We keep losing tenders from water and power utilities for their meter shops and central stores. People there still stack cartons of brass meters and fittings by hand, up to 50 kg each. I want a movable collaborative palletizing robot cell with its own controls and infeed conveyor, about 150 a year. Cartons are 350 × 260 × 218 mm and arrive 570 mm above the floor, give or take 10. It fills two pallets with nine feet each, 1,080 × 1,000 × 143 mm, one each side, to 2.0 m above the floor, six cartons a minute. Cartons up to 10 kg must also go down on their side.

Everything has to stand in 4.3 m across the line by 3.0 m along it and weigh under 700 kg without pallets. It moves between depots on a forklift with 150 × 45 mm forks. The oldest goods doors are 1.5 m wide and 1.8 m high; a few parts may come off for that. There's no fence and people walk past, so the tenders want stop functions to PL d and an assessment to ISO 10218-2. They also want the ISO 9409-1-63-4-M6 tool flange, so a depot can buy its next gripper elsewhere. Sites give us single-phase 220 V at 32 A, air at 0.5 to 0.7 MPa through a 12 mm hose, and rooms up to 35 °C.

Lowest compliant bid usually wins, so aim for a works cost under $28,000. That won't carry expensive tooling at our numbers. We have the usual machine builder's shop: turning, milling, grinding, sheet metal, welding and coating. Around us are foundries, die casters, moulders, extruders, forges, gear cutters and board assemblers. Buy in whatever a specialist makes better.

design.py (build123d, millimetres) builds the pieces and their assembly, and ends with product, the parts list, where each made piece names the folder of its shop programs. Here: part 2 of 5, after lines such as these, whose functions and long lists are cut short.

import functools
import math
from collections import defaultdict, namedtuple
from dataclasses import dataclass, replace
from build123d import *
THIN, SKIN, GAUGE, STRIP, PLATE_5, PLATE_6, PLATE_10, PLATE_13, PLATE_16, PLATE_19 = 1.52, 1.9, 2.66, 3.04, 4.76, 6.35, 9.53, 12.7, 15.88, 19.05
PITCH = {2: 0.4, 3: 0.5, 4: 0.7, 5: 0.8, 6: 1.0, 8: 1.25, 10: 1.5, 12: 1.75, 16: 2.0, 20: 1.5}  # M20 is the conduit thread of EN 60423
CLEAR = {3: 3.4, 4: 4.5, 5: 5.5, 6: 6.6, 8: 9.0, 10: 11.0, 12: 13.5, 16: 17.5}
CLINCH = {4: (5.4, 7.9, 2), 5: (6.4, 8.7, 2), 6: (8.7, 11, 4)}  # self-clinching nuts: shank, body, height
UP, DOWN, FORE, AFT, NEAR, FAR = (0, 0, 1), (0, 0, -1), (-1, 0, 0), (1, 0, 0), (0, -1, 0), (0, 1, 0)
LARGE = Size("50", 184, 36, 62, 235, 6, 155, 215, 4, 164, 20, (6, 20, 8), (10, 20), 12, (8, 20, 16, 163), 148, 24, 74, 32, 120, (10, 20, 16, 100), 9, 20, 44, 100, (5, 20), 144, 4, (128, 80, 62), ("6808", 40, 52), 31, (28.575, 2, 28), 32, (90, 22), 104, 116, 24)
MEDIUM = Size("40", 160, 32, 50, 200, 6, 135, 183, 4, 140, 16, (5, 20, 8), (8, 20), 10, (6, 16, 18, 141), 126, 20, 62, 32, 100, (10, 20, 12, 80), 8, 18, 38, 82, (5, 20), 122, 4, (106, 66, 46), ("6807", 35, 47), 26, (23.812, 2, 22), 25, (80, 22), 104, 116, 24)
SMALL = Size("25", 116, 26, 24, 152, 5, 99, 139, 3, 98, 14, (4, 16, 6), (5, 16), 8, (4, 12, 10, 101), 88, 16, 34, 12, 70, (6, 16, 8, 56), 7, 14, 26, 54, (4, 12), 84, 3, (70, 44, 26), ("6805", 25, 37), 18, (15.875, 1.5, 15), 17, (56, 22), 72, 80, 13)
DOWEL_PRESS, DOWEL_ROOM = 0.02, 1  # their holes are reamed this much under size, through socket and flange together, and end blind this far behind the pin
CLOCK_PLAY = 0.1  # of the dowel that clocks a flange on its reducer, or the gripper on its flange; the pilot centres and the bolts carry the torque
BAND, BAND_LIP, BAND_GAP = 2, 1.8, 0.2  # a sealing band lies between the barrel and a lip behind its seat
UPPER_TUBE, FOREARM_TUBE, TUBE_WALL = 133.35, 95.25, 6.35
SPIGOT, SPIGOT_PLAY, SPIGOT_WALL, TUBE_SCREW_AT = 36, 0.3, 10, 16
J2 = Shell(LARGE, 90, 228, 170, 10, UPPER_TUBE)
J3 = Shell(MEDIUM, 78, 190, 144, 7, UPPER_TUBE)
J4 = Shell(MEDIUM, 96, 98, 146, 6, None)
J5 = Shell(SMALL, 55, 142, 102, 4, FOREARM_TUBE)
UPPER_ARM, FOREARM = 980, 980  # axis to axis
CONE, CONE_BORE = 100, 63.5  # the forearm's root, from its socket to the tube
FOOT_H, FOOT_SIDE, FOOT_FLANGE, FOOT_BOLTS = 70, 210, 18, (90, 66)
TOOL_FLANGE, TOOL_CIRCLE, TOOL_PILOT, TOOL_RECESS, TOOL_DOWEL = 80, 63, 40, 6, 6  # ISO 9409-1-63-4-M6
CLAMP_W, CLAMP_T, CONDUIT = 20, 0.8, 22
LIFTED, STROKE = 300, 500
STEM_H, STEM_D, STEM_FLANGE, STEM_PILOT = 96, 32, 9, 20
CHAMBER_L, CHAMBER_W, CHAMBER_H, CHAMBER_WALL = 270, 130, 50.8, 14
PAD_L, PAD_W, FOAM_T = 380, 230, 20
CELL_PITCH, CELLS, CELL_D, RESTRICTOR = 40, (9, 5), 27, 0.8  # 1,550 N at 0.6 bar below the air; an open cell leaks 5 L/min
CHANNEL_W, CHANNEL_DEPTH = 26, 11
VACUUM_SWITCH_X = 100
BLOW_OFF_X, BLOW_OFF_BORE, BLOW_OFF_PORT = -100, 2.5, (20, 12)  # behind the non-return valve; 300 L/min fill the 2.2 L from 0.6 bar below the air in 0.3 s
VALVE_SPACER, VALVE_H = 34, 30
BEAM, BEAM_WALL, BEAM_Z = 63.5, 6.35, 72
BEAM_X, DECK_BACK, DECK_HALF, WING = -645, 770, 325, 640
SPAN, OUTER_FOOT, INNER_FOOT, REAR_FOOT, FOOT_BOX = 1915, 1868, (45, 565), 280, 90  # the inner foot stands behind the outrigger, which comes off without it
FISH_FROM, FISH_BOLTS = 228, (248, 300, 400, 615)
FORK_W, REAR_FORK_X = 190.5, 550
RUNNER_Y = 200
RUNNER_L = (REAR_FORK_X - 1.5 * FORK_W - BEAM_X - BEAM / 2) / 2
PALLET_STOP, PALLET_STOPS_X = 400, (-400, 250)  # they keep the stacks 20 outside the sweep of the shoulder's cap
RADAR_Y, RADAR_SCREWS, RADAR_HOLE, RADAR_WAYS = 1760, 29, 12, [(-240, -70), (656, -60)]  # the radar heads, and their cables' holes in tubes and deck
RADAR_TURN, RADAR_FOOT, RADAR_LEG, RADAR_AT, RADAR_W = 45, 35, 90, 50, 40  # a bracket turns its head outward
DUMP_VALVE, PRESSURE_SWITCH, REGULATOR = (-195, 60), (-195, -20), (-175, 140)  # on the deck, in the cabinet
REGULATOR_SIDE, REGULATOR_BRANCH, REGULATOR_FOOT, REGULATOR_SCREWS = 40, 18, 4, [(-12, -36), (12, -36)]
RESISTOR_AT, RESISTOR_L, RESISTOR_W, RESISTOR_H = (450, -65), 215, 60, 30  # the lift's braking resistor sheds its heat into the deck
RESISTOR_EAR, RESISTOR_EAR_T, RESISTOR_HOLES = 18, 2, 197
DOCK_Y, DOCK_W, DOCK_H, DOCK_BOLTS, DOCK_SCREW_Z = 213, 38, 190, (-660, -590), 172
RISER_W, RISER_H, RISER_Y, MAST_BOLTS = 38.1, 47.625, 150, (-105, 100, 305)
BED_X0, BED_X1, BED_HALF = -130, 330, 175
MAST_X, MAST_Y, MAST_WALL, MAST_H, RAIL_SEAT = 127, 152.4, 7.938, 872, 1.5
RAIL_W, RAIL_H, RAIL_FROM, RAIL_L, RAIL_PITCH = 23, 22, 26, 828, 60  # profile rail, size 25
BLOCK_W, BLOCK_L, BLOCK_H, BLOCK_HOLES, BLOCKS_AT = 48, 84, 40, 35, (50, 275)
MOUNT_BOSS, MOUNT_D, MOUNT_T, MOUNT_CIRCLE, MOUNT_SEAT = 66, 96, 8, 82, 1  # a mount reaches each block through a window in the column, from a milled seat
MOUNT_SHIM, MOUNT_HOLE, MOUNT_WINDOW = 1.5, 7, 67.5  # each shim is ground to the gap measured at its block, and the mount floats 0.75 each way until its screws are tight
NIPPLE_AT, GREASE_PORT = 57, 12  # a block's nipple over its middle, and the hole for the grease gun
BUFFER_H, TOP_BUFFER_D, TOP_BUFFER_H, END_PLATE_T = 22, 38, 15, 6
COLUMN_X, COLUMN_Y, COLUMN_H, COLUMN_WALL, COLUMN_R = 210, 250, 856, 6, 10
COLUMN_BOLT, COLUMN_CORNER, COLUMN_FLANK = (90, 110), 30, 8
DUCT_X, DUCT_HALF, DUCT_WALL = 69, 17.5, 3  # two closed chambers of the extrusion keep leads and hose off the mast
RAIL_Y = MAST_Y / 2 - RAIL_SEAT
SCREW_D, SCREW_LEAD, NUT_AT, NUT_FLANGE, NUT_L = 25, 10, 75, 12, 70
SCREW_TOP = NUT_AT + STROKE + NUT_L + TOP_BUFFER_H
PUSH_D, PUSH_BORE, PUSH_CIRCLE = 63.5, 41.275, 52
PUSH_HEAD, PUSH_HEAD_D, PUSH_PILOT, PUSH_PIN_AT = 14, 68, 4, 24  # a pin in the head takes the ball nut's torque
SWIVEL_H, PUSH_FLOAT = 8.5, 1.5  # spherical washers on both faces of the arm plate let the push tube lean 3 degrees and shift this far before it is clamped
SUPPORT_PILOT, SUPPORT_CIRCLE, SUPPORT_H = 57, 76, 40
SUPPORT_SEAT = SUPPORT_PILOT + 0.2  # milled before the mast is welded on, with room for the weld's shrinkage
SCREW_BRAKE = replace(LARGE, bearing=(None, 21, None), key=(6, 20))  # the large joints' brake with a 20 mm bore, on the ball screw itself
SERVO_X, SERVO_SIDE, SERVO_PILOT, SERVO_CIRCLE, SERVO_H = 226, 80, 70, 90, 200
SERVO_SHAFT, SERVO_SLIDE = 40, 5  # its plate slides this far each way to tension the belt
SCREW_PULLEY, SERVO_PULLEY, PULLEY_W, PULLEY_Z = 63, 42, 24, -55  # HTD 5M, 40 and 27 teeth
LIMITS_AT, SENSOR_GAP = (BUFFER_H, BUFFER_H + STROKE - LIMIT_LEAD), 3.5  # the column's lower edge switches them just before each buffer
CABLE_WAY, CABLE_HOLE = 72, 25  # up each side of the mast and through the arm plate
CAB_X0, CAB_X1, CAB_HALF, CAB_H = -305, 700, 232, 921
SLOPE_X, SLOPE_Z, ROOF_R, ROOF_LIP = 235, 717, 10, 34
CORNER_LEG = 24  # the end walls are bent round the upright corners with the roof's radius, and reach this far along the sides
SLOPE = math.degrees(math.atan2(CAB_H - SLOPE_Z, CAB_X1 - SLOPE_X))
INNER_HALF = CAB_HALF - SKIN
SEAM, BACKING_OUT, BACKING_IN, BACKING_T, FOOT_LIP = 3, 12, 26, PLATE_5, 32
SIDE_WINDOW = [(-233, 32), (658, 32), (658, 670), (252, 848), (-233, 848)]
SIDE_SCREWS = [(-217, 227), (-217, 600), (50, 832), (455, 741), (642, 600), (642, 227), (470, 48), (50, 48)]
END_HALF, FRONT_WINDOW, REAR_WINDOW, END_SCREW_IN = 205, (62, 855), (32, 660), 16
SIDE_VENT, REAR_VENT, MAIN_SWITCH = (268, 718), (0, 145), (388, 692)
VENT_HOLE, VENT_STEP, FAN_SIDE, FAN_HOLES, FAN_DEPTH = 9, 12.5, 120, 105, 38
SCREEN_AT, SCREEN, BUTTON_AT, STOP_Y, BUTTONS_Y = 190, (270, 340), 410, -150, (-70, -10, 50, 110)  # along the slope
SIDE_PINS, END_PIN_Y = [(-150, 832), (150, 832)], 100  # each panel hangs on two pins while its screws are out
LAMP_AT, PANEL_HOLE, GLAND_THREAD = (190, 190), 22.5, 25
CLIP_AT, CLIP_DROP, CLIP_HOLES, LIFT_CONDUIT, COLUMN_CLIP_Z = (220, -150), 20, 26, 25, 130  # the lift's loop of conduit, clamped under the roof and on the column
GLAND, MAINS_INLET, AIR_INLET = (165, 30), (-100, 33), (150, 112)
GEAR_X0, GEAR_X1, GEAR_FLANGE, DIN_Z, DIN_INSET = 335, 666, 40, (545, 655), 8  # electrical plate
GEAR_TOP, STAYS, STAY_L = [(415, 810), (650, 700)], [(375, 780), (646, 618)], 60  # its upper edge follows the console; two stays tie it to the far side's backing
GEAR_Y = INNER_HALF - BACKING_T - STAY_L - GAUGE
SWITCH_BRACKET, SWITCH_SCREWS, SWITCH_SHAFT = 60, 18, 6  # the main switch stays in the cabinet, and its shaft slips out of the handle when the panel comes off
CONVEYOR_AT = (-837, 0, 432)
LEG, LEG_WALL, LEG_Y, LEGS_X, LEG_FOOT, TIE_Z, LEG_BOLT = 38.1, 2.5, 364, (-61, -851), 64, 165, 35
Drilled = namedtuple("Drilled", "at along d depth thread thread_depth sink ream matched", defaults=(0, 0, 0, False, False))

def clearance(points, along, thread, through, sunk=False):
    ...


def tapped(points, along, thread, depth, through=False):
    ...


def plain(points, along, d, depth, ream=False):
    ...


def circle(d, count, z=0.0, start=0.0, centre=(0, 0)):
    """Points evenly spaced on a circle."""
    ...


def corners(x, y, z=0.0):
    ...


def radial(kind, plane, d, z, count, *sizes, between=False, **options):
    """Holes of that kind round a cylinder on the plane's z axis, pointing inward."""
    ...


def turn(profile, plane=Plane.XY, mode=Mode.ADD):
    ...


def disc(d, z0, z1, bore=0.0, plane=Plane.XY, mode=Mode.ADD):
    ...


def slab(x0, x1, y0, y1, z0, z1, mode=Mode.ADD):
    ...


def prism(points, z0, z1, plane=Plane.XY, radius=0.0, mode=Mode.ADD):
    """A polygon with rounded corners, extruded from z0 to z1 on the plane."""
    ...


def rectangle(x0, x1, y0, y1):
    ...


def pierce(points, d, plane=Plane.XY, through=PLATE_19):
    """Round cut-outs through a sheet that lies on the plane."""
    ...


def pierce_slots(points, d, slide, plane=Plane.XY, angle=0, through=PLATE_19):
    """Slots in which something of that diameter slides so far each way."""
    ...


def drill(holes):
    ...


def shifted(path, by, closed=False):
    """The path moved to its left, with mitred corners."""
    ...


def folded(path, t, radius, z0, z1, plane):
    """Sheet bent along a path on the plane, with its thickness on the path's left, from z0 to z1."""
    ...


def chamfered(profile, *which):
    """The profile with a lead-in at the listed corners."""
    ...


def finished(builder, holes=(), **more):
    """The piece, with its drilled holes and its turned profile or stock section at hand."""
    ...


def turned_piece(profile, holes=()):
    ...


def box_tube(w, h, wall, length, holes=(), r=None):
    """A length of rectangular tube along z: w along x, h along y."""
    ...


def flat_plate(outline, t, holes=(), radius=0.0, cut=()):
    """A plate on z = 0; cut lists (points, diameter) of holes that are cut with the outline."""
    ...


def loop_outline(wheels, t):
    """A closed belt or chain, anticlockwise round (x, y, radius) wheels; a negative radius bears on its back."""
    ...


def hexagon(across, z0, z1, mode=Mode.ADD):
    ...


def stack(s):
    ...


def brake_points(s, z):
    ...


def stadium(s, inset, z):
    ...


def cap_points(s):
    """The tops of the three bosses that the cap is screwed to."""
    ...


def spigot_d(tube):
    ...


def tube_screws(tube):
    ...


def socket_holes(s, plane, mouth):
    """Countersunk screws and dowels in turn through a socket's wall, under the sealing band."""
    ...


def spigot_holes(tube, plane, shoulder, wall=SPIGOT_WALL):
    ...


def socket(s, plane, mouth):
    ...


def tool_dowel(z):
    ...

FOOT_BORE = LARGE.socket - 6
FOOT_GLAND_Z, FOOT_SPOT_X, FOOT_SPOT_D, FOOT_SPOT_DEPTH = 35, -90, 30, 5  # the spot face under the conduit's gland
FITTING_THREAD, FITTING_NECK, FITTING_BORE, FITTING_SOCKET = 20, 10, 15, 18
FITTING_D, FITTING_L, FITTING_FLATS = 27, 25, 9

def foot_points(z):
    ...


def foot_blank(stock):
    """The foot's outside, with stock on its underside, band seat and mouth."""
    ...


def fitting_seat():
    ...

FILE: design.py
def make_arm_foot():
    s, seat = LARGE, LARGE.barrel / 2 - BAND
    with BuildPart() as foot:
        add(foot_blank(0))
        disc(FOOT_BORE, 0, FOOT_H, mode=Mode.SUBTRACT)
        disc(s.barrel + 10, FOOT_H - s.socket_depth + 1.5, FOOT_H, 2 * seat, mode=Mode.SUBTRACT)
        socket(s, Plane.XY, FOOT_H)
        disc(FOOT_SPOT_D, 0, FOOT_SPOT_DEPTH, plane=fitting_seat(), mode=Mode.SUBTRACT)
        holes = clearance(foot_points(FOOT_FLANGE), DOWN, 10, FOOT_FLANGE) + socket_holes(s, Plane.XY, FOOT_H)
        holes = drill(holes + tapped([fitting_seat().origin], AFT, FITTING_THREAD, -FOOT_SPOT_X - FOOT_BORE / 2, through=True))
    return finished(foot, holes)


def make_conduit_gland():
    """Its flats stand out beyond the foot's flange."""
    # The claws that lock into the conduit's ribs are not drawn
    with BuildPart() as fitting:
        disc(FITTING_THREAD, -FITTING_NECK, 0)
        disc(FITTING_D, 0, FITTING_L - FITTING_FLATS)
        hexagon(FITTING_D, FITTING_L - FITTING_FLATS, FITTING_L)
        disc(FITTING_BORE, -FITTING_NECK, FITTING_L, mode=Mode.SUBTRACT)
        disc(CONDUIT + 0.2, FITTING_L - FITTING_SOCKET, FITTING_L, mode=Mode.SUBTRACT)
    return finished(fitting, threads=[(True, FITTING_THREAD, PITCH[FITTING_THREAD], 0, -FITTING_NECK)])


def tube_length(tube):
    return UPPER_ARM - J2.reach - J3.reach if tube == UPPER_TUBE else FOREARM - J4.height + stack(MEDIUM).seam - CONE - J5.reach


def tube_holes(tube):
    thread, _, count = tube_screws(tube)
    return [h for z in (TUBE_SCREW_AT, tube_length(tube) - TUBE_SCREW_AT) for h in radial(clearance, Plane.XY, tube, z, count, thread, TUBE_WALL, sunk=True)]


def arm_tube(tube):
    with BuildPart() as piece:
        disc(tube, 0, tube_length(tube), tube - 2 * TUBE_WALL)
        holes = drill(tube_holes(tube))
    return finished(piece, holes, stock={"type": "tube", "d": tube, "wall": TUBE_WALL})


def make_upper_arm_tube():
    return arm_tube(UPPER_TUBE)


def make_forearm_tube():
    return arm_tube(FOREARM_TUBE)


def make_forearm_root():
    """From J4's output, at z = 0, down to the forearm tube."""
    s, tube, spigot = MEDIUM, FOREARM_TUBE / 2, spigot_d(FOREARM_TUBE) / 2
    seat, bore, deep, neck = s.barrel / 2 - BAND, s.socket / 2, -s.socket_depth, CONE_BORE / 2
    outside = [(spigot, -CONE - SPIGOT), (spigot, -CONE), (tube, -CONE), (tube + 1.5, -CONE + 18), (tube + 8, -CONE + 40), (seat - 3, deep - 8), (seat + BAND_LIP, deep - 1), (seat + BAND_LIP, deep), (seat, deep + 1.5), (seat, 0)]
    inside = [(bore, 0), (bore, deep), (bore - 4, deep - 4), (tube, -CONE + 44), (neck, -CONE + 6), (neck, -CONE - SPIGOT)]
    return turned_piece(chamfered(outside + inside, 0, len(outside)), socket_holes(s, Plane.XY, 0) + spigot_holes(FOREARM_TUBE, Plane((0, 0, 0), AFT, DOWN), CONE, spigot - neck + 0.2))


def eye_at(tube):
    return tube / 2 + CLAMP_T + CONDUIT / 2 + 3


def conduit_clamp(tube):
    """A steel band with its worm housing, and an eye for the conduit on x."""
    eye = Plane((eye_at(tube), 0, 0))
    with BuildPart() as clamp:
        disc(CONDUIT + 8, -CLAMP_W / 2, CLAMP_W / 2, CONDUIT + 1, eye)
        slab(tube / 2 - 2, tube / 2 + 3, -9, 9, -CLAMP_W / 2, CLAMP_W / 2)
        slab(tube / 2 - 8, tube / 2 + 5, 17, 33, -6, 6)
        disc(tube + 2 * CLAMP_T, -CLAMP_W / 2, CLAMP_W / 2)
        disc(tube, -CLAMP_W / 2, CLAMP_W / 2, mode=Mode.SUBTRACT)
    return finished(clamp)


# ---------------------------------------------------------------- gripper (z = 0 on each piece's underside)

CHAMBER_SCREWS = [(x, y) for x in (-128, 0, 128) for y in (-58, 58)]
PAD_SCREWS = [(x, y) for x in (-180, -60, 60, 180) for y in (-103, 103)]
EJECTOR_Z, EJECTOR_SCREW, VACUUM_PORT = 26, 24, 12


def cell_points():
    return [((i - (CELLS[0] - 1) / 2) * CELL_PITCH, (j - (CELLS[1] - 1) / 2) * CELL_PITCH) for i in range(CELLS[0]) for j in range(CELLS[1])]


def stem_seats():
    return clearance(circle(TOOL_CIRCLE, 4, STEM_H - STEM_FLANGE, 45), UP, 6, STEM_FLANGE)


def make_gripper_stem():
    r, shank, pilot, spigot, top = TOOL_FLANGE / 2, STEM_D / 2, STEM_PILOT / 2 - 0.02, TOOL_PILOT / 2 - 0.02, STEM_H - STEM_FLANGE
    profile = [(0, -3), (pilot, -3), (pilot, 0), (r, 0), (r, STEM_FLANGE), (shank, STEM_FLANGE), (shank, top), (r, top), (r, STEM_H), (spigot, STEM_H), (spigot, STEM_H + 4), (0, STEM_H + 4)]
    access = plain(circle(TOOL_CIRCLE, 4, 0, 45), UP, 11, STEM_FLANGE + 1)  # for the upper screws and their driver
    dowel = plain(tool_dowel(STEM_H), DOWN, TOOL_DOWEL + CLOCK_PLAY, STEM_FLANGE + 1.5, ream=True)
    return turned_piece(chamfered(profile, 1, 10), stem_seats() + access + dowel + tapped(circle(TOOL_CIRCLE, 4), UP, 6, STEM_FLANGE, through=True))


def chamber_seats():
    return clearance(circle(TOOL_CIRCLE, 4, CHAMBER_H - PLATE_10), UP, 6, PLATE_10)


def make_vacuum_chamber():
    end = -CHAMBER_L / 2
    with BuildPart() as chamber:
        slab(end, -end, -CHAMBER_W / 2, CHAMBER_W / 2, 0, CHAMBER_H)
        prism(corners(-end - CHAMBER_WALL, CHAMBER_W / 2 - CHAMBER_WALL), 0, CHAMBER_H - PLATE_10, radius=10, mode=Mode.SUBTRACT)
        holes = chamber_seats() + tapped([(x, y, 0) for x, y in CHAMBER_SCREWS], UP, 5, 12) + plain([(0, 0, CHAMBER_H)], DOWN, STEM_PILOT, PLATE_10 + 2, ream=True)
        holes += plain([(end, 0, EJECTOR_Z)], AFT, VACUUM_PORT, CHAMBER_WALL + 2, ream=True) + tapped([(end, y, EJECTOR_Z) for y in (-EJECTOR_SCREW, EJECTOR_SCREW)], AFT, 4, 9)
        holes += tapped([(x, 0, CHAMBER_H) for x in (VACUUM_SWITCH_X, BLOW_OFF_X)], DOWN, 10, PLATE_10, through=True)
        drill(holes)
    return finished(chamber, holes)


def lid_seats():
    return clearance([(x, y, 0) for x, y in CHAMBER_SCREWS], UP, 5, PLATE_6, sunk=True)


def make_gripper_lid():
    with BuildPart() as lid:
        prism(corners(PAD_L / 2, PAD_W / 2), 0, PLATE_6)
        prism(corners(CHAMBER_L / 2 - 30, CHAMBER_W / 2 - 24), 0, PLATE_6, radius=10, mode=Mode.SUBTRACT)
        pierce(PAD_SCREWS, CLEAR[5])
        holes = drill(lid_seats())
    return finished(lid, holes)


def channel_lines():
    x, y = (CELLS[0] - 1) / 2 * CELL_PITCH, (CELLS[1] - 1) / 2 * CELL_PITCH
    return [((-x, row), (x, row)) for row in sorted({p[1] for p in cell_points()})] + [((0, -y), (0, y))]


def make_suction_plate():
    with BuildPart() as plate:
        prism(corners(PAD_L / 2, PAD_W / 2), 0, PLATE_16)
        with BuildSketch(Plane.XY.offset(PLATE_16)):
            for a, b in channel_lines():
                SlotCenterPoint((Vector(*a) + Vector(*b)) / 2, b, CHANNEL_W)
        extrude(amount=-CHANNEL_DEPTH, mode=Mode.SUBTRACT)
        holes = plain([(x, y, PLATE_16 - CHANNEL_DEPTH) for x, y in cell_points()], DOWN, RESTRICTOR, PLATE_16 - CHANNEL_DEPTH + 1)
        holes = drill(holes + tapped([(x, y, PLATE_16) for x, y in PAD_SCREWS], DOWN, 5, 11))
    return finished(plate, holes)


def make_foam_pad():
    with BuildPart() as pad:
        prism(corners(PAD_L / 2, PAD_W / 2), 0, FOAM_T, radius=4)
        pierce(cell_points(), CELL_D, through=FOAM_T)
    return finished(pad)


def make_ejector():
    """On the chamber's end: z out of its mounting face, x upward."""
    with BuildPart() as ejector:
        slab(-16, 16, -32, 32, 0, 22)
        disc(16, 22, 36)
        disc(8, 0, 36, mode=Mode.SUBTRACT)
        disc(20, 32, 62, plane=Plane((0, 0, 11), AFT, FAR))
        pierce([(0, -EJECTOR_SCREW), (0, EJECTOR_SCREW)], CLEAR[4], through=23)
    return finished(ejector)


def make_vacuum_switch():
    with BuildPart() as switch:
        hexagon(17, 0, 6)
        turn([(0, -8), (5, -8), (5, 6), (8, 6), (8, 16), (0, 16)])
    return finished(switch, threads=[(True, 10, PITCH[10], 0, -8)])


def make_blow_off_nozzle():
    reach, height = BLOW_OFF_PORT
    port = Plane((0, 0, height), z_dir=FAR)
    with BuildPart() as elbow:
        hexagon(14, 0, 5)
        turn([(0, -8), (5, -8), (5, 5), (6.5, 5), (6.5, height + 6.5), (0, height + 6.5)])
        disc(11, 0, reach, plane=port)
        disc(6, -2, reach, plane=port, mode=Mode.SUBTRACT)
        disc(BLOW_OFF_BORE, -8, height, mode=Mode.SUBTRACT)
    return finished(elbow, threads=[(True, 10, PITCH[10], 0, -8)])


VALVE_SCREWS = [(-28, -10), (14, -10)]


def make_valve_plate():
    with BuildPart() as plate:
        extrude(stadium(SMALL, 0, 0), STRIP)
        pierce(cap_points(SMALL), CLEAR[3])
        pierce(VALVE_SCREWS, CLINCH[4][0])
    return finished(plate)


def make_valve():
    with BuildPart() as valve:
        slab(-35, 21, -22, 22, 0, VALVE_H)
        slab(-22, 8, -15, 15, VALVE_H, 76)
        pierce(VALVE_SCREWS, CLEAR[4], through=33)
    return finished(valve)


# ---------------------------------------------------------------- base


def both(points):
    """The points and their mirror images across y = 0."""
    return [(p[0], side * p[1], *p[2:]) for p in points for side in (1, -1)]


def cabinet_feet(x, z):
    return [(x, y, z) for y in (-170, 0, 170)]


def gear_feet(z):
    return [(x, GEAR_Y + 24, z) for x in (GEAR_X0 + 30, (GEAR_X0 + GEAR_X1) / 2, GEAR_X1 - 50)]


def resistor_points(x, y, z):
    return [(x + side * RESISTOR_HOLES / 2, y, z) for side in (-1, 1)]


def make_deck_plate():
    front, root = BEAM_X - BEAM / 2, BEAM_X + BEAM / 2
    half = [(front, -WING), (root, -WING), (root, -DECK_HALF), (DECK_BACK, -DECK_HALF)]
    top = PLATE_16
    holes = clearance(both([(BEAM_X, y, top) for y in FISH_BOLTS]), DOWN, 10, top)
    holes += tapped(both([(x, RISER_Y, top) for x in MAST_BOLTS]), DOWN, 12, top, through=True)
    holes += tapped(both([(x, DOCK_Y, top) for x in DOCK_BOLTS]), DOWN, 8, top, through=True)
    holes += tapped(cabinet_feet(CAB_X0 + 20, top) + cabinet_feet(CAB_X1 - 20, top) + gear_feet(top), DOWN, 6, top, through=True)
    holes += tapped([(x + dx, y + dy, top) for x, y in (DUMP_VALVE, PRESSURE_SWITCH) for dx, dy in VALVE_SCREWS], DOWN, 4, 9)
    holes += tapped([(REGULATOR[0] + x, REGULATOR[1] + y, top) for x, y in REGULATOR_SCREWS], DOWN, 4, 10)
    holes += tapped(resistor_points(*RESISTOR_AT, top), DOWN, 4, 10)
    holes += [Drilled((*p, top), DOWN, RADAR_HOLE, top + 1.5, sink=RADAR_HOLE + 3) for p in RADAR_WAYS]
    return flat_plate(half + [(x, -y) for x, y in half[::-1]], top, holes, radius=8)


# The base's tubes lie with their own y upward
def make_front_beam():
    holes = clearance([(0, BEAM / 2, DECK_HALF + side * y) for y in FISH_BOLTS[:2] for side in (1, -1)], NEAR, 10, BEAM)
    return box_tube(BEAM, BEAM, BEAM_WALL, 2 * DECK_HALF, holes + plain([(0, -BEAM / 2, DECK_HALF + RADAR_WAYS[0][1])], FAR, RADAR_HOLE, BEAM_WALL + 1))


def make_fork_tube():
    return box_tube(FORK_W, BEAM, BEAM_WALL, 2 * DECK_HALF)


def make_foot_box():
    return box_tube(BEAM, BEAM, BEAM_WALL, FOOT_BOX, tapped([(0, -BEAM / 2, FOOT_BOX / 2)], FAR, 16, BEAM_WALL, through=True))


def make_pallet_stop():
    return box_tube(LEG, LEG, LEG_WALL, PALLET_STOP - RUNNER_Y - BEAM / 2)


def make_runner():
    return box_tube(BEAM, BEAM, BEAM_WALL, RUNNER_L)

def make_outrigger():
    holes = clearance([(0, BEAM / 2, y - DECK_HALF) for y in FISH_BOLTS[2:]], NEAR, 10, BEAM)
    holes += plain([(0, -BEAM / 2, RADAR_Y - DECK_HALF)], FAR, RADAR_HOLE, BEAM_WALL + 1) + tapped([(0, -BEAM / 2, OUTER_FOOT - DECK_HALF)], FAR, 16, BEAM_WALL, through=True)
    return box_tube(BEAM, BEAM, BEAM_WALL, SPAN - DECK_HALF, holes)


def make_fish_plate():
    holes = tapped([(0, y, PLATE_13) for y in FISH_BOLTS], DOWN, 10, PLATE_13, through=True) + tapped([(*INNER_FOOT, PLATE_13)], DOWN, 16, PLATE_13, through=True)
    (x, y), edge = INNER_FOOT, BEAM / 2
    ear = [(edge, y - 55), (x + 17, y - 22), (x + 17, y + 22), (edge, y + 55)]
    return flat_plate([(-edge, FISH_FROM), (edge, FISH_FROM), *ear, (edge, WING), (-edge, WING)], PLATE_13, holes, radius=4)


def stud_holes(points):
    """Holes for M6 weld studs, upward from z = 0, with room for their collars."""
    return [Drilled((*p, 0), UP, CLEAR[6], 6, sink=9.6) for p in points]


def make_radar():
    with BuildPart() as head:
        prism(corners(20, 20), 0, 24, radius=4)
        prism(corners(RADAR_SCREWS + 8, 9), 0, 4, radius=3)
        holes = drill(clearance([(x, 0, 4) for x in (-RADAR_SCREWS, RADAR_SCREWS)], DOWN, 6, 4))
    return finished(head, holes)


def radar_seat():
    """Where the head lies on its bracket, whose foot lies on y = 0 and points outward along x."""
    leg = Vector(FORE).rotate(Axis.Z, -RADAR_TURN)
    out = leg.rotate(Axis.Z, -90)
    return Plane(leg * RADAR_AT + out * PLATE_5, leg, out)


def make_radar_bracket():
    seat = radar_seat()
    with BuildPart() as bracket:
        folded([tuple(seat.x_dir * RADAR_LEG)[:2], (0, 0), (RADAR_FOOT, 0)], PLATE_5, PLATE_5, -RADAR_W / 2, RADAR_W / 2, Plane.XY)
        holes = drill(tapped([tuple(seat.from_local_coords((x, 0, 0))) for x in (-RADAR_SCREWS, RADAR_SCREWS)], tuple(-seat.z_dir), 6, PLATE_5, through=True))
    return finished(bracket, holes)


def make_pressure_switch():
    with BuildPart() as switch:
        slab(-35, 21, -20, 14, 0, VALVE_H)
        disc(24, VALVE_H, 55, plane=Plane((-7, -3, 0)))
        pierce(VALVE_SCREWS, CLEAR[4], through=33)
    return finished(switch)


def make_filter_regulator():
    """On its foot bracket, level with the air inlet: the air comes in along x and leaves by the branch block."""
    h, z = REGULATOR_SIDE / 2, AIR_INLET[1]
    with BuildPart() as unit:
        slab(-h, h, -h, h, z - h, z + h)
        turn([(0, 25), (5, 25), (5, 35), (17, 40), (17, z + h), (14, z + h), (14, z + 55), (0, z + 55)])
        slab(h, h + REGULATOR_BRANCH, -REGULATOR_BRANCH / 2, REGULATOR_BRANCH / 2, z - h, z + h)
        disc(30, h, h + 8, plane=Plane((0, 0, z), z_dir=FAR))
        slab(-h, h, -h - REGULATOR_FOOT, -h, 0, z + h)
        slab(-h, h, REGULATOR_SCREWS[0][1] - 8, -h, 0, REGULATOR_FOOT)
        pierce(REGULATOR_SCREWS, CLEAR[4])
    return finished(unit)


def make_lift_resistor():
    x, y = RESISTOR_L / 2, RESISTOR_W / 2
    with BuildPart() as resistor:
        slab(-x, x, -y, y, 0, RESISTOR_EAR_T)
        slab(RESISTOR_EAR - x, x - RESISTOR_EAR, -y, y, 0, RESISTOR_H)
        holes = drill(clearance(resistor_points(0, 0, RESISTOR_EAR_T), DOWN, 4, RESISTOR_EAR_T))
    return finished(resistor, holes)


def make_tube_plug():
    with BuildPart() as plug:
        prism(corners(BEAM / 2, BEAM / 2), 0, 4, radius=1.5 * BEAM_WALL)
        prism(corners(BEAM / 2 - BEAM_WALL, BEAM / 2 - BEAM_WALL), -16, 0, radius=BEAM_WALL / 2)
        prism(corners(BEAM / 2 - BEAM_WALL - 2, BEAM / 2 - BEAM_WALL - 2), -16, 0, mode=Mode.SUBTRACT)
    return finished(plug)


def dock_x():
    return CONVEYOR_AT[0] + LEGS_X[0] + LEG


def make_dock_post():
    return box_tube(LEG, LEG, LEG_WALL, DOCK_H, clearance([(-LEG / 2, 0, DOCK_SCREW_Z)], AFT, 6, LEG_WALL))


def make_dock_arm():
    return flat_plate(rectangle(dock_x() + LEG / 2, DOCK_BOLTS[1] + 20, -DOCK_W / 2 + 3, DOCK_W / 2 - 3), PLATE_10, cut=[([(x, 0) for x in DOCK_BOLTS], 10)])


def make_foot_pad(sole=0):
    return turned_piece([(0, sole), (40, sole), (40, 9), (36, 19), (26, 26), (14, 29), (8, 29), (8, 14), (0, 14)])


def make_foot_spindle():
    with BuildPart() as spindle:
        disc(16, 14, 105)
        hexagon(21, 30, 40)
    return finished(spindle, threads=[(True, 16, 2, 40, 105)])


# ---------------------------------------------------------------- lift but for the column, its cover and the arm plate


def make_riser():
    with BuildPart() as riser:
        slab(BED_X0, BED_X1, -RISER_W / 2, RISER_W / 2, -RISER_H / 2, RISER_H / 2)
        holes = drill(clearance([(x, 0, RISER_H / 2) for x in MAST_BOLTS], DOWN, 12, RISER_H))
    return finished(riser, holes)


def buffer_points():
    return both([(0, COLUMN_Y / 2 - 4, 0)])


def servo_slots(z):
    return [(SERVO_X + x, y, z) for x, y, _ in corners(30, 62)]


def servo_window():
    return [(SERVO_X + x, y) for x, y, _ in corners(SERVO_SIDE / 2 + SERVO_SLIDE + 3, SERVO_SIDE / 2 + 3)]


def make_motor_plate():
    holes = tapped(servo_slots(PLATE_10), DOWN, 8, PLATE_10, through=True) + tapped(circle(SERVO_CIRCLE, 4, PLATE_10, 45, (SERVO_X, 0)), DOWN, 6, PLATE_10, through=True)
    return flat_plate(rectangle(SERVO_X - 55, SERVO_X + 55, -75, 75), PLATE_10, holes, radius=6, cut=[([(SERVO_X, 0)], SERVO_PILOT + 0.3)])


def make_mast_bed():
    """Its top is z = 0."""
    with BuildPart() as bed:
        slab(BED_X0, BED_X1, -BED_HALF, BED_HALF, -PLATE_19, 0)
        pierce([(0, 0)], SUPPORT_SEAT, through=20)
        prism(servo_window(), -PLATE_19, 0, radius=6, mode=Mode.SUBTRACT)
        pierce_slots(servo_slots(0), CLEAR[8], SERVO_SLIDE, through=20)
        holes = clearance(both([(x, RISER_Y, 0) for x in MAST_BOLTS]), DOWN, 12, PLATE_19) + clearance(circle(SUPPORT_CIRCLE, 4, -PLATE_19, 45), UP, 8, PLATE_19)
        holes = drill(holes + tapped(buffer_points(), DOWN, 6, PLATE_19, through=True))
    return finished(bed, holes)


def rail_heights():
    return [RAIL_FROM + RAIL_L % RAIL_PITCH / 2 + k * RAIL_PITCH for k in range(RAIL_L // RAIL_PITCH + 1)]


SWITCH_HOLES, LIMIT_Y, SENSOR_SCREWS, BRAKE_LEAD = 10, 40, 26, (-30, 52)


def make_mast():
    with BuildPart() as mast:
        add(box_tube(MAST_X, MAST_Y, MAST_WALL, MAST_H))
        holes = tapped([(MAST_X / 2, LIMIT_Y + y, z + SENSOR_SCREWS) for z in LIMITS_AT for y in (-SWITCH_HOLES, SWITCH_HOLES)], FORE, 4, MAST_WALL, through=True)
        holes += plain([(MAST_X / 2, *BRAKE_LEAD)], FORE, 10, MAST_WALL + 1)
        holes += plain([(-MAST_X / 2, 0, NUT_AT + NUT_FLANGE / 2 + LIFTED)], AFT, 20, MAST_WALL + 1)  # the ball nut is greased through it at this height of the lift
        for side in (1, -1):
            with BuildSketch(Plane((0, side * RAIL_Y, 0), UP, (0, side, 0))) as seat:
                SlotCenterPoint((MAST_H, 0), (RAIL_FROM, 0), RAIL_W + 0.2)
            extrude(seat.sketch, RAIL_SEAT, mode=Mode.SUBTRACT)
            holes += tapped([(0, side * RAIL_Y, z) for z in rail_heights()], (0, -side, 0), 6, MAST_WALL, through=True)
        drill(holes)
    return finished(mast, holes, stock={"type": "box", "w": MAST_X, "h": MAST_Y, "wall": MAST_WALL, "r": 1.5 * MAST_WALL})


def rail_section(play):
    w = RAIL_W / 2 + play
    half = [(w, 0), (w, 8), (w - 2.5, 11), (w - 2.5, 13), (w, 16), (w, RAIL_H + play)]
    return half + [(-x, y) for x, y in half[::-1]]


def make_rail():
    with BuildPart() as rail:
        prism(rail_section(0), RAIL_FROM, RAIL_FROM + RAIL_L)
        for z in rail_heights():
            disc(11, 0, 9, plane=Plane((0, RAIL_H, z), z_dir=NEAR), mode=Mode.SUBTRACT)
        holes = drill(clearance([(0, RAIL_H - 9, z) for z in rail_heights()], NEAR, 6, RAIL_H))
    return finished(rail, holes)


def block_points(y, z):
    return [(x, y, z + dz) for x, dz, _ in corners(BLOCK_HOLES / 2, BLOCK_HOLES / 2)]


def make_rail_block():
    with BuildPart() as block:
        slab(-BLOCK_W / 2, BLOCK_W / 2, 5.5, BLOCK_H, -BLOCK_L / 2, BLOCK_L / 2)
        prism(rail_section(0.03), -BLOCK_L, BLOCK_L, mode=Mode.SUBTRACT)
        slab(-4, 4, RAIL_H + 4, BLOCK_H - 6, BLOCK_L / 2, NIPPLE_AT + 4)
        disc(6, 0, 5, plane=Plane((0, BLOCK_H - 6, NIPPLE_AT), z_dir=FAR))
        holes = drill(tapped(block_points(BLOCK_H, 0), NEAR, 6, 10))
    return finished(block, holes)


def mount_boss():
    return COLUMN_Y / 2 - MOUNT_SEAT - RAIL_Y - BLOCK_H - MOUNT_SHIM


def mount_points(z):
    return circle(MOUNT_CIRCLE, 8, z, 22.5)


def make_block_mount():
    """Its boss lies on the shim at z = 0, and its flange on the column's seat."""
    seat, boss, rim = mount_boss(), MOUNT_BOSS / 2, MOUNT_D / 2
    top = seat + MOUNT_T
    holes = clearance(corners(BLOCK_HOLES / 2, BLOCK_HOLES / 2, top), DOWN, 6, top) + plain(mount_points(top), DOWN, MOUNT_HOLE, MOUNT_T + 1.5)
    return turned_piece(chamfered([(0, 0), (boss, 0), (boss, seat), (rim, seat), (rim, top), (0, top)], 1, 4), holes)


def make_mount_shim(t=MOUNT_SHIM):
    with BuildPart() as shim:
        disc(MOUNT_BOSS, 0, t)
        pierce(corners(BLOCK_HOLES / 2, BLOCK_HOLES / 2), MOUNT_HOLE)
    return finished(shim)


def make_cable_bush():
    r = CABLE_HOLE / 2
    return turned_piece([(r - 1.5, -COLUMN_WALL), (r + 0.02, -COLUMN_WALL), (r + 0.02, 0), (r + 2, 0), (r + 2, 2), (r - 0.5, 2), (r - 1.5, 0)])


def rubber_buffer(d, height):
    with BuildPart() as buffer:
        disc(d, 0, height)
        disc(6, -7, 0)
    return finished(buffer, threads=[(True, 6, 1, 0, -7)])


def column_bore():
    x, y, c, duct, half = COLUMN_X / 2 - COLUMN_WALL, COLUMN_Y / 2 - COLUMN_FLANK, COLUMN_CORNER, DUCT_X - DUCT_WALL, DUCT_HALF + DUCT_WALL
    side = [(x - c, -y), (x, c - y), (x, -half), (duct, -half), (duct, half), (x, half), (x, y - c), (x - c, y)]
    return side + [(-px, -py) for px, py in side]


def mount_planes():
    """The seats of the four block mounts, on the column."""
    return [Plane((0, side * (COLUMN_Y / 2 - MOUNT_SEAT), z), AFT, (0, side, 0)) for side in (1, -1) for z in BLOCKS_AT]


COVER_H, COVER_WRAP, COVER_PLAY, COLUMN_EXIT_Z = 560, 25, 0.5, 200


def column_cover_points():
    return [(y, COLUMN_H - z) for y in (-70, 70) for z in (20, COVER_H / 2, COVER_H - 20)]


def make_column():
    with BuildPart() as column:
        prism(corners(COLUMN_X / 2, COLUMN_Y / 2), 0, COLUMN_H, radius=COLUMN_R)
        prism(column_bore(), 0, COLUMN_H, radius=4, mode=Mode.SUBTRACT)
        holes = tapped(corners(*COLUMN_BOLT, COLUMN_H), DOWN, 10, 26) + tapped([(-COLUMN_X / 2, y, z) for y, z in column_cover_points()], AFT, 4, COLUMN_WALL, through=True)
        for side in (1, -1):
            holes += plain([(side * COLUMN_X / 2, 0, COLUMN_EXIT_Z)], (-side, 0, 0), CABLE_HOLE, COLUMN_WALL + 1)
            holes += plain([(0, side * COLUMN_Y / 2, z + NIPPLE_AT) for z in BLOCKS_AT], (0, -side, 0), GREASE_PORT, COLUMN_FLANK + 1)
            prism(rectangle(side * DUCT_X, side * (COLUMN_X / 2 - COLUMN_WALL), -DUCT_HALF, DUCT_HALF), 0, COLUMN_H, radius=2, mode=Mode.SUBTRACT)
        for seat in mount_planes():
            disc(MOUNT_D + 2, 0, MOUNT_SEAT, plane=seat, mode=Mode.SUBTRACT)
            disc(MOUNT_WINDOW, -COLUMN_FLANK, 0, plane=seat, mode=Mode.SUBTRACT)
            holes += tapped([tuple(seat.from_local_coords(p)) for p in mount_points(0)], tuple(-seat.z_dir), 6, COLUMN_FLANK - MOUNT_SEAT, through=True)
        holes += plain([(-COLUMN_X / 2, 0, NUT_AT + NUT_FLANGE / 2 - BUFFER_H)], AFT, GREASE_PORT + 4, COLUMN_X / 2 - DUCT_X + DUCT_WALL + 1)
        holes += tapped(both([(COLUMN_X / 2, CLIP_HOLES, COLUMN_CLIP_Z)]), FORE, 6, COLUMN_WALL, through=True)
        drill(holes)
    return finished(column, holes)


def make_column_cover():
    """Lies on the column's front, and reaches round both corners."""
    x, y = -COLUMN_X / 2, COLUMN_Y / 2
    with BuildPart() as cover:
        folded([(x + COVER_WRAP, -y - COVER_PLAY), (x, -y - COVER_PLAY), (x, y + COVER_PLAY), (x + COVER_WRAP, y + COVER_PLAY)], THIN, COLUMN_R, COLUMN_H - COVER_H, COLUMN_H, Plane.XY)
        pierce(column_cover_points(), CLEAR[4], Plane.YZ.offset(x), 3)
    return finished(cover)


def make_arm_plate():
    top = PLATE_19
    holes = clearance(corners(*COLUMN_BOLT, top), DOWN, 10, top, sunk=True)
    holes += plain([(0, 0, top)], DOWN, 13 + 2 * PUSH_FLOAT, top + 1.5) + plain([(0, PUSH_PIN_AT, top)], DOWN, 6 + 2 * PUSH_FLOAT, top + 1.5)
    holes += tapped(foot_points(top), DOWN, 10, top, through=True) + [Drilled(p, DOWN, CABLE_HOLE, top + 1, sink=CABLE_HOLE + 3) for p in circle(2 * CABLE_WAY, 2, top)]
    return flat_plate(corners(COLUMN_X / 2, COLUMN_Y / 2), top, holes, radius=COLUMN_R)


def push_length():
    return BUFFER_H + COLUMN_H - NUT_AT - NUT_FLANGE - PUSH_HEAD - SWIVEL_H


def make_push_tube():
    """Both ends are milled square to the tube, within 0.03."""
    with BuildPart() as tube:
        disc(PUSH_D, 0, push_length(), PUSH_BORE)
        holes = drill(tapped(circle(PUSH_CIRCLE, 4, 0, 45), UP, 5, 15) + tapped(circle(PUSH_CIRCLE, 4, push_length(), 45), DOWN, 6, 18))
    return finished(tube, holes, stock={"type": "tube", "d": PUSH_D, "wall": (PUSH_D - PUSH_BORE) / 2})


def make_push_head():
    r, pilot = PUSH_HEAD_D / 2, PUSH_BORE / 2 - 0.2
    holes = clearance(circle(PUSH_CIRCLE, 4, PUSH_HEAD, 45), DOWN, 6, PUSH_HEAD) + tapped([(0, 0, PUSH_HEAD)], DOWN, 12, PUSH_HEAD + PUSH_PILOT, through=True)
    holes += plain([(0, PUSH_PIN_AT, PUSH_HEAD)], DOWN, 6 - DOWEL_PRESS, 9, ream=True)
    return turned_piece(chamfered([(0, -PUSH_PILOT), (pilot, -PUSH_PILOT), (pilot, 0), (r, 0), (r, PUSH_HEAD), (0, PUSH_HEAD)], 1, 4), holes)


def make_spherical_washer():
    """The wide seat on z = 0 and the washer in it are drawn as one"""
    return turned_piece([(7.1, 0), (18, 0), (18, 6), (10.5, 6), (12, 7), (12, SWIVEL_H), (6.5, SWIVEL_H), (6.5, 4), (7.1, 4)])


PULLEY_KEYS = {17: (5, 20), 19: (6, 20), 20: SCREW_BRAKE.key}  # DIN 6885, by the shaft's diameter


def keyway(d, z):
    """In a shaft of that diameter, with its middle at z."""
    width, length = PULLEY_KEYS[d]
    with BuildSketch(Plane(((d - width) / 2, 0, z), x_dir=UP, z_dir=AFT)) as slot:
        SlotOverall(length, width)
    extrude(slot.sketch, width, mode=Mode.SUBTRACT)


SCREW_SHOULDER = SUPPORT_H + SCREW_BRAKE.brake[1] + 1
BRAKE_KEY_Z = SCREW_SHOULDER - 0.5 - SCREW_BRAKE.key[1] / 2


def make_ball_screw():
    with BuildPart() as screw:
        turn([(0, PULLEY_Z), (8.5, PULLEY_Z), (8.5, PULLEY_Z + PULLEY_W), (10, PULLEY_Z + PULLEY_W), (10, SCREW_SHOULDER), (SCREW_D / 2, SCREW_SHOULDER), (SCREW_D / 2, SCREW_TOP), (0, SCREW_TOP)])
        keyway(17, PULLEY_Z + PULLEY_W / 2)
        keyway(20, BRAKE_KEY_Z)
        holes = drill(tapped([(0, 0, SCREW_TOP)], DOWN, 8, 18))
    return finished(screw, holes, threads=[(True, 20, 1, -8, -24)])


def make_ball_nut():
    with BuildPart() as nut:
        disc(62, 0, NUT_FLANGE, SCREW_D + 0.1)
        disc(40, 0, NUT_L, SCREW_D + 0.1)
        disc(6.5, 30, 42, plane=Plane((0, 0, NUT_FLANGE / 2), z_dir=FORE))
        holes = drill(clearance(circle(PUSH_CIRCLE, 4, 0, 45), UP, 5, NUT_FLANGE))
    return finished(nut, holes)


def make_support_case():
    with BuildPart() as case:
        turn([(16.05, -8), (SUPPORT_PILOT / 2 - 0.02, -8), (SUPPORT_PILOT / 2 - 0.02, 0), (47, 0), (47, SUPPORT_H), (16.05, SUPPORT_H), (16.05, 30.05), (21.05, 30.05), (21.05, 1.95), (16.05, 1.95)])
        holes = drill(tapped(circle(SUPPORT_CIRCLE, 4, 0, 45), UP, 8, 14) + tapped(brake_points(SCREW_BRAKE, SUPPORT_H), DOWN, 3, 8))
    return finished(case, holes)


def make_support_ring():
    return turned_piece([(10, -10), (16, -10), (16, 2), (21, 2), (21, 30), (16, 30), (16, SUPPORT_H - 1), (14, SUPPORT_H - 1), (14, SUPPORT_H + 2), (10, SUPPORT_H + 2)])


def pulley(d, bore):
    with BuildPart() as wheel:
        disc(d, PULLEY_Z, PULLEY_Z + PULLEY_W, bore + 0.02)
        for z in (PULLEY_Z, PULLEY_Z + PULLEY_W - 1.5):
            disc(d + 6, z, z + 1.5, d - 2)
        key = PULLEY_KEYS[bore][0] / 2
        slab(0, bore / 2 + key + 0.2, -key, key, PULLEY_Z, PULLEY_Z + PULLEY_W, Mode.SUBTRACT)
        holes = drill(tapped([(d / 2, 0, PULLEY_Z + PULLEY_W / 2)], FORE, 5, (d - bore) / 2))
    return finished(wheel, holes)


def make_lift_belt():
    with BuildPart() as belt:
        extrude(Pos(0, 0, PULLEY_Z + 2) * loop_outline([(0, 0, SCREW_PULLEY / 2), (SERVO_X, 0, SERVO_PULLEY / 2)], 3), PULLEY_W - 4, dir=UP)
    return finished(belt)


def make_servo_case():
    h = SERVO_SIDE / 2
    with BuildPart() as case:
        prism(corners(h, h), 0, 10, radius=6)
        prism(circle(SERVO_SIDE / math.cos(math.pi / 8) - 5, 8, 0, 22.5), 10, SERVO_H)
        disc(SERVO_PILOT - 0.04, -3, 0)
        slab(h - 4, h + 16, -16, 16, SERVO_H - 70, SERVO_H - 20)
        turn([(0, -3), (9.55, -3), (9.55, 19.95), (22.05, 19.95), (22.05, 110.05), (0, 110.05)], mode=Mode.SUBTRACT)
        holes = drill(clearance(circle(SERVO_CIRCLE, 4, 10, 45), DOWN, 6, 10))
    return finished(case, holes)


def make_servo_shaft():
    with BuildPart() as shaft:
        turn([(0, -SERVO_SHAFT), (9.5, -SERVO_SHAFT), (9.5, 20), (22, 20), (22, 110), (0, 110)])
        keyway(19, PULLEY_Z + PULLEY_W / 2 + PLATE_19)
    return finished(shaft)


def make_limit_switch():
    with BuildPart() as switch:
        slab(-15, 15, -15, SENSOR_SCREWS + 8, 0, 13)
        slab(-15, 15, -15, 15, 13, (COLUMN_X - MAST_X) / 2 - COLUMN_WALL - SENSOR_GAP)
        holes = drill(clearance([(x, SENSOR_SCREWS, 13) for x in (-SWITCH_HOLES, SWITCH_HOLES)], DOWN, 4, 13))
    return finished(switch, holes)


# ---------------------------------------------------------------- cabinet


def cabinet_profile():
    return [(CAB_X1, SLOPE_Z), (SLOPE_X, CAB_H), (CAB_X0, CAB_H)]


def console():
    """The slope's outer face, from its upper edge: x runs down it."""
    return Plane((SLOPE_X, 0, CAB_H), x_dir=Vector(1, 0, 0).rotate(Axis.Y, SLOPE), z_dir=Vector(0, 0, 1).rotate(Axis.Y, SLOPE))


def screen_points():
    return [(SCREEN_AT + x, y, 0) for x, y, _ in corners(SCREEN[0] / 2 - 8, SCREEN[1] / 2 - 30)]


def corner_top(front):
    """A rounded corner ends just under the roof's bend."""
    return (CAB_H if front else SLOPE_Z) - (ROOF_R + SKIN) * math.tan(math.radians(45 if front else 45 - SLOPE / 2)) - 1


def make_side_frame():
    x0, x1, z0, z1 = CAB_X0 + CORNER_LEG, CAB_X1 - CORNER_LEG, corner_top(True), corner_top(False)
    with BuildPart() as frame:
        with BuildSketch() as outline:
            Polygon((CAB_X0, z0), (x0, z0), (x0, 0), (x1, 0), (x1, z1), (CAB_X1, z1), *cabinet_profile(), align=None)
            fillet([outline.vertices().sort_by_distance((*p, 0))[0] for p in cabinet_profile()], ROOF_R + SKIN)
        extrude(amount=SKIN)
        prism(SIDE_WINDOW, 0, SKIN, radius=3, mode=Mode.SUBTRACT)
    return finished(frame)


def backing(window, screws, pins, stays=()):
    """Welded behind a window."""
    with BuildPart() as frame:
        prism(shifted(window, -BACKING_OUT, True), 0, BACKING_T, radius=3)
        prism(shifted(window, BACKING_IN, True), 0, BACKING_T, radius=10, mode=Mode.SUBTRACT)
        holes = [Drilled((x, y, z), way, 6.2, BACKING_T + 1, sink=9.4) for x, y in pins for z, way in ((BACKING_T, DOWN), (0, UP))]
        holes += clearance([(x, y, 0) for x, y in stays], UP, 4, BACKING_T, sunk=True)
        holes = drill(holes + tapped([(x, y, BACKING_T) for x, y in screws], DOWN, 4, BACKING_T, through=True))
    return finished(frame, holes)


def end_window(heights):
    return rectangle(-END_HALF, END_HALF, *heights)


def end_screws(heights):
    return both_sides([(END_HALF - END_SCREW_IN, z) for z in (heights[0] + 24, sum(heights) / 2, heights[1] - 24)])


def end_pins(heights):
    return both_sides([(END_PIN_Y, heights[1] - END_SCREW_IN)])


def both_sides(points):
    return [(side * x, y) for x, y in points for side in (1, -1)]


def fan_points(at):
    return [(at[0] + x, at[1] + y) for x, y, _ in corners(FAN_HOLES / 2, FAN_HOLES / 2)]


def panel(window, screws, vent=None, more=None):
    with BuildPart() as sheet:
        prism(shifted(window, SEAM, True), 0, SKIN, radius=2)
        pierce(screws, CLEAR[4])
        if vent:
            pierce([vent] + [p for k in range(1, 5) for p in circle(2 * k * VENT_STEP, 6 * k, centre=vent)], VENT_HOLE)
            pierce(fan_points(vent), CLEAR[4])
        if more:
            more()
    return finished(sheet)


def main_switch_points(z):
    return [(MAIN_SWITCH[0] + x, MAIN_SWITCH[1] + y, z) for x, y, _ in corners(34, 38)]


def make_switch_panel():
    def switch_opening():
        pierce([MAIN_SWITCH], PANEL_HOLE)
        pierce(main_switch_points(0), CLINCH[4][0])

    return panel(SIDE_WINDOW, SIDE_SCREWS, SIDE_VENT, switch_opening)


def switch_body_points(z):
    return corners(SWITCH_SCREWS, SWITCH_SCREWS, z)


def make_switch_bracket():
    """Hangs from the near side's backing, whose slanted edge its own follows; the switch's shaft is at the origin."""
    (x0, z0), half = SIDE_WINDOW[3], SWITCH_BRACKET / 2
    edge = lambda x: round(z0 - MAIN_SWITCH[1] - (MAIN_SWITCH[0] + x - x0) * math.tan(math.radians(SLOPE)))
    return flat_plate([(-half, -half), (half, -half), (half, edge(half)), (-half, edge(-half))], STRIP, radius=3, cut=[([(0, 0)], 2 * SWITCH_SHAFT), (switch_body_points(0), CLEAR[4])])


def make_side_panel():
    return panel(SIDE_WINDOW, SIDE_SCREWS)


def make_front_panel():
    return panel(end_window(FRONT_WINDOW), end_screws(FRONT_WINDOW), more=lambda: pierce([AIR_INLET], PANEL_HOLE))


def make_rear_panel():
    return panel(end_window(REAR_WINDOW), end_screws(REAR_WINDOW), REAR_VENT)


def make_side_backing():
    return backing(SIDE_WINDOW, SIDE_SCREWS, SIDE_PINS, STAYS)


def make_front_backing():
    return backing(end_window(FRONT_WINDOW), end_screws(FRONT_WINDOW), end_pins(FRONT_WINDOW))


def make_rear_backing():
    return backing(end_window(REAR_WINDOW), end_screws(REAR_WINDOW), end_pins(REAR_WINDOW))


def end_wall(x, inward, window):
    """Bent round both upright corners, with a foot lip between reliefs, and notched for the roof's lip."""
    front, leg, face = inward > 0, x + inward * CORNER_LEG, Plane.YZ.offset(x)
    top = CAB_H if front else SLOPE_Z
    with BuildPart() as wall:
        folded([(leg, CAB_HALF), (x, CAB_HALF), (x, -CAB_HALF), (leg, -CAB_HALF)][::inward], SKIN, ROOF_R, 0, corner_top(front), Plane.XY)
        slab(x, leg, -END_HALF - 2, END_HALF + 2, 0, 6, Mode.SUBTRACT)
        folded([(x, 10), (x, 0), (x + inward * FOOT_LIP, 0)][::inward], SKIN, 2, -END_HALF, END_HALF, Plane.XZ)
        slab(x, leg, -END_HALF, END_HALF, top - ROOF_LIP, top, Mode.SUBTRACT)
        prism(end_window(window), -SKIN, SKIN, face, 3, Mode.SUBTRACT)
        pierce(cabinet_feet(x + inward * 20, 0), CLEAR[6], through=3)
        if front:
            pierce([GLAND], GLAND_THREAD + 0.5, face, 3)
            pierce([MAINS_INLET], PANEL_HOLE, face, 3)
    return finished(wall)


def make_front_wall():
    return end_wall(CAB_X0, 1, FRONT_WINDOW)


def make_rear_wall():
    return end_wall(CAB_X1, -1, REAR_WINDOW)


def make_roof():
    top = Plane.XY.offset(CAB_H)
    with BuildPart() as roof:
        folded([(CAB_X1, SLOPE_Z - ROOF_LIP), *cabinet_profile(), (CAB_X0, CAB_H - ROOF_LIP)], SKIN, ROOF_R, -INNER_HALF, INNER_HALF, Plane.XZ)
        for x, side in both([(CAB_X0, 1), (CAB_X1, 1)]):
            slab(x - SKIN, x + SKIN, side * END_HALF, side * CAB_HALF, 0, corner_top(x == CAB_X0), Mode.SUBTRACT)
        prism(corners(COLUMN_X / 2 + 6, COLUMN_Y / 2 + 6), -SKIN, 0, top, COLUMN_R + 6, Mode.SUBTRACT)
        pierce(both([LAMP_AT]), PANEL_HOLE, top, 3)
        prism([(SCREEN_AT + x, y) for x, y, _ in corners(SCREEN[0] / 2 - 17, SCREEN[1] / 2 - 17)], -3, 1, console(), 2, Mode.SUBTRACT)
        pierce(screen_points(), CLEAR[4], console(), 3)
        pierce([(BUTTON_AT, y) for y in (STOP_Y, *BUTTONS_Y)], PANEL_HOLE, console(), 3)
    return finished(roof)


def make_touch_screen():
    with BuildPart() as screen:
        prism(corners(SCREEN[0] / 2, SCREEN[1] / 2), 0, 10, radius=6)
        prism(corners(SCREEN[0] / 2 - 20, SCREEN[1] / 2 - 20), 9, 10, mode=Mode.SUBTRACT)
        prism(corners(SCREEN[0] / 2 - 18, SCREEN[1] / 2 - 18), -42, 0, radius=2)
        holes = drill(tapped([(x - SCREEN_AT, y, 0) for x, y, _ in screen_points()], UP, 4, 7))
    return finished(screen, holes)


def panel_device(head, depth, bore=0, thread=22):
    """Anything for a panel hole: its head's profile over z = 0, a threaded neck and a body behind."""
    r = thread / 2
    with BuildPart() as device:
        turn([(bore / 2, -depth), (r - 1.5, -depth), (r - 1.5, -12), (r, -12), (r, 0), *head, (bore / 2, head[-1][1])])
    return finished(device, threads=[(True, thread, 1.5, 0, -12)])


def make_cable_clip():
    """Its base lies on z = 0, and the conduit runs along x."""
    with BuildPart() as clip:
        prism(corners(10, CLIP_HOLES + 8), 0, 4, radius=3)
        slab(-10, 10, -8, 8, 4, 7)
        disc(LIFT_CONDUIT + 6, -10, 10, LIFT_CONDUIT + 0.2, Plane((0, 0, CLIP_DROP), z_dir=AFT))
        holes = drill(stud_holes(both([(0, CLIP_HOLES)])))
    return finished(clip, holes)

def make_fan():
    h = FAN_SIDE / 2
    with BuildPart() as fan:
        prism(corners(h, h), 0, FAN_DEPTH, radius=6)
        disc(FAN_SIDE - 4, 0, FAN_DEPTH, 50, mode=Mode.SUBTRACT)
        for k in range(7):
            add(Rot(0, 0, k * 360 / 7) * Pos(41.5, 0, FAN_DEPTH / 2) * Rot(40, 0, 0) * Solid.make_box(35, 2, 30, Plane((-17.5, -1, -15))))
        holes = drill(tapped(corners(FAN_HOLES / 2, FAN_HOLES / 2), UP, 4, 12))
    return finished(fan, holes)


def make_main_switch():
    """The body, whose face lies on the bracket at z = 0, with its square shaft."""
    with BuildPart() as switch:
        prism(corners(25, 25), -60, 0, radius=2)
        prism(corners(SWITCH_SHAFT / 2, SWITCH_SHAFT / 2), 0, STRIP + BACKING_T + SKIN + 8)
        holes = drill(tapped(switch_body_points(0), DOWN, 4, 8))
    return finished(switch, holes)


def make_switch_plate():
    with BuildPart() as plate:
        prism(corners(44, 48), 0, 8, radius=6)
        disc(16, 0, 8, mode=Mode.SUBTRACT)
        holes = drill(clearance(corners(34, 38, 8), DOWN, 4, 8))
    return finished(plate, holes)


def make_switch_handle():
    """Its hub turns in the plate and is kept there by a collar behind it; a funnel leads the shaft in."""
    socket = SWITCH_SHAFT / 2 + 0.2
    with BuildPart() as handle:
        turn([(0, 14), (0, 0), (6, -3), (10, -3), (10, 0), (8, 0), (8, 8), (25, 8), (25, 14)])
        prism(corners(7, 27), 14, 32, radius=5)
        prism(corners(socket, socket), -3, 11, mode=Mode.SUBTRACT)
    return finished(handle)


# What stands on the electrical plate: name, rating, middle x and z, width, height, depth, grams
GEAR = [
    ("Bus supply", "fan-cooled switching power supply 220 V to 48 V 3000 W 62 A, for parallel use", (385, 460), 170, 64, 278, 178, 4000),
    ("Lift drive", "servo drive 220 V 1 kW with safe torque off, braking chopper, two brake outputs, second encoder and limit inputs", (545,), 120, 70, 170, 180, 1500),
    ("Release supply", "switching power supply 220 V to 48 V 100 W 2 A, with output diode", (545,), 275, 64, 110, 100, 450),
    ("Mains filter", "mains filter 250 V 32 A", (618,), 100, 56, 120, 60, 700),
    ("Conveyor drive", "frequency inverter 220 V 200 W with safe torque off", (618,), 265, 68, 130, 110, 700),
    ("Motion controller", "motion controller 24 V 20 W with terminated CAN, Ethernet, 16 inputs and 16 outputs", (460,), 400, 200, 120, 60, 1200),
    ("Braking module", "braking chopper 48 V with 300 W resistor", (618,), 410, 70, 110, 60, 600),
]
# and side by side on its two mounting rails: name, rating, width, depth, grams
END_CLAMP = ("End clamp", "end clamp for top hat rail, spring clip", 8, 36, 12)
CONTACTOR = ("Contactor", "safety contactor 230 V 40 A, coil 24 V with diode, mirror contacts", 45, 92, 450)
SUPPLY_BREAKER = ("Supply breaker", "miniature circuit breaker 1+N 230 V C20", 18, 72, 125)
RAIL_GEAR = [
    [
        END_CLAMP,
        ("Breaker", "residual current circuit breaker with overload trip, 2-pole 230 V C32, 30 mA type B", 36, 72, 220),
        CONTACTOR,
        CONTACTOR,
        SUPPLY_BREAKER,
        SUPPLY_BREAKER,
        ("Drive breaker", "miniature circuit breaker 1+N 230 V C13", 18, 72, 125),
        ("Logic breaker", "miniature circuit breaker 1+N 230 V C6", 18, 72, 125),
        ("Logic supply", "rail power supply 220 V to 24 V 240 W 10 A", 63, 114, 1000),
        END_CLAMP,
    ],
    [
        END_CLAMP,
        ("Bus breaker", "miniature circuit breaker 1-pole 60 V DC C80", 27, 72, 170),
        ("Line fuse", "fuse terminal 60 V DC 2 A", 8, 60, 20),
        ("Safety relay", "two-channel safety relay 24 V with stop and radar inputs, contactor monitoring, manual reset, three instant safe contacts and five delayed by 0.8 s", 45, 110, 350),
        ("Radar controller", "safety radar evaluation unit 24 V 15 W for six heads, PL d, with warning and stop outputs", 45, 100, 300),
        ("Plus block", "distribution block 1-pole 160 A, six terminals to 35 mm2", 35, 50, 160),
        ("Minus block", "distribution block 1-pole 160 A, six terminals to 35 mm2", 35, 50, 160),
        ("Terminal block", "earth terminal strip 10 x 6 mm2", 50, 48, 170),
        END_CLAMP,
    ],
]


def rail_x(row, k):
    return GEAR_X0 + DIN_INSET + 19 + sum(unit[2] for unit in row[:k]) + row[k][2] / 2


def gear_points(x, z, height):
    return [(x, z + side * (height / 2 - 15)) for side in (1, -1)]


def din_points():
    return [(x, z) for z in DIN_Z for x in (GEAR_X0 + DIN_INSET + 12, GEAR_X1 - DIN_INSET - 12)]


def make_electrical_plate():
    """A channel with a foot; both flanges and the foot point away from the units."""
    (high_x, high), (low_x, low) = GEAR_TOP
    back, face = GEAR_Y + GEAR_FLANGE, Plane.XZ.offset(-GEAR_Y)
    with BuildPart() as plate:
        folded([(GEAR_X0, back), (GEAR_X0, GEAR_Y), (GEAR_X1, GEAR_Y), (GEAR_X1, back)], GAUGE, 3, DIN_INSET, high, Plane.XY)
        folded([(GEAR_Y, 20), (GEAR_Y, 0), (back, 0)], GAUGE, 3, GEAR_X0 + DIN_INSET, GEAR_X1 - DIN_INSET, Plane.YZ)
        prism([(high_x, high), (low_x, low), (GEAR_X1, low), (GEAR_X1, high)], -GEAR_FLANGE, 0, face, mode=Mode.SUBTRACT)
        pierce([p for _, _, xs, z, _, h, _, _ in GEAR for x in xs for p in gear_points(x, z, h)], CLEAR[5], face, 4)
        pierce(gear_feet(0), CLEAR[6], through=4)
        pierce(din_points(), CLINCH[5][0], face, 4)
        pierce(STAYS, CLEAR[4], face, 4)
    return finished(plate)


def make_stay():
    with BuildPart() as stay:
        hexagon(8, 0, STAY_L)
        holes = drill(tapped([(0, 0, 0)], UP, 4, 10) + tapped([(0, 0, STAY_L)], DOWN, 4, 10))
    return finished(stay, holes)


def gear_unit(width, height, depth):
    with BuildPart() as unit:
        slab(-width / 2, width / 2, -height / 2, height / 2, 0, depth)
        slab(-width / 2 + 6, width / 2 - 6, height / 2 - 22, height / 2 - 6, depth - 8, depth, Mode.SUBTRACT)
        holes = drill(tapped([(x, y, 0) for x, y in gear_points(0, 0, height)], UP, 5, 8))
    return finished(unit, holes)
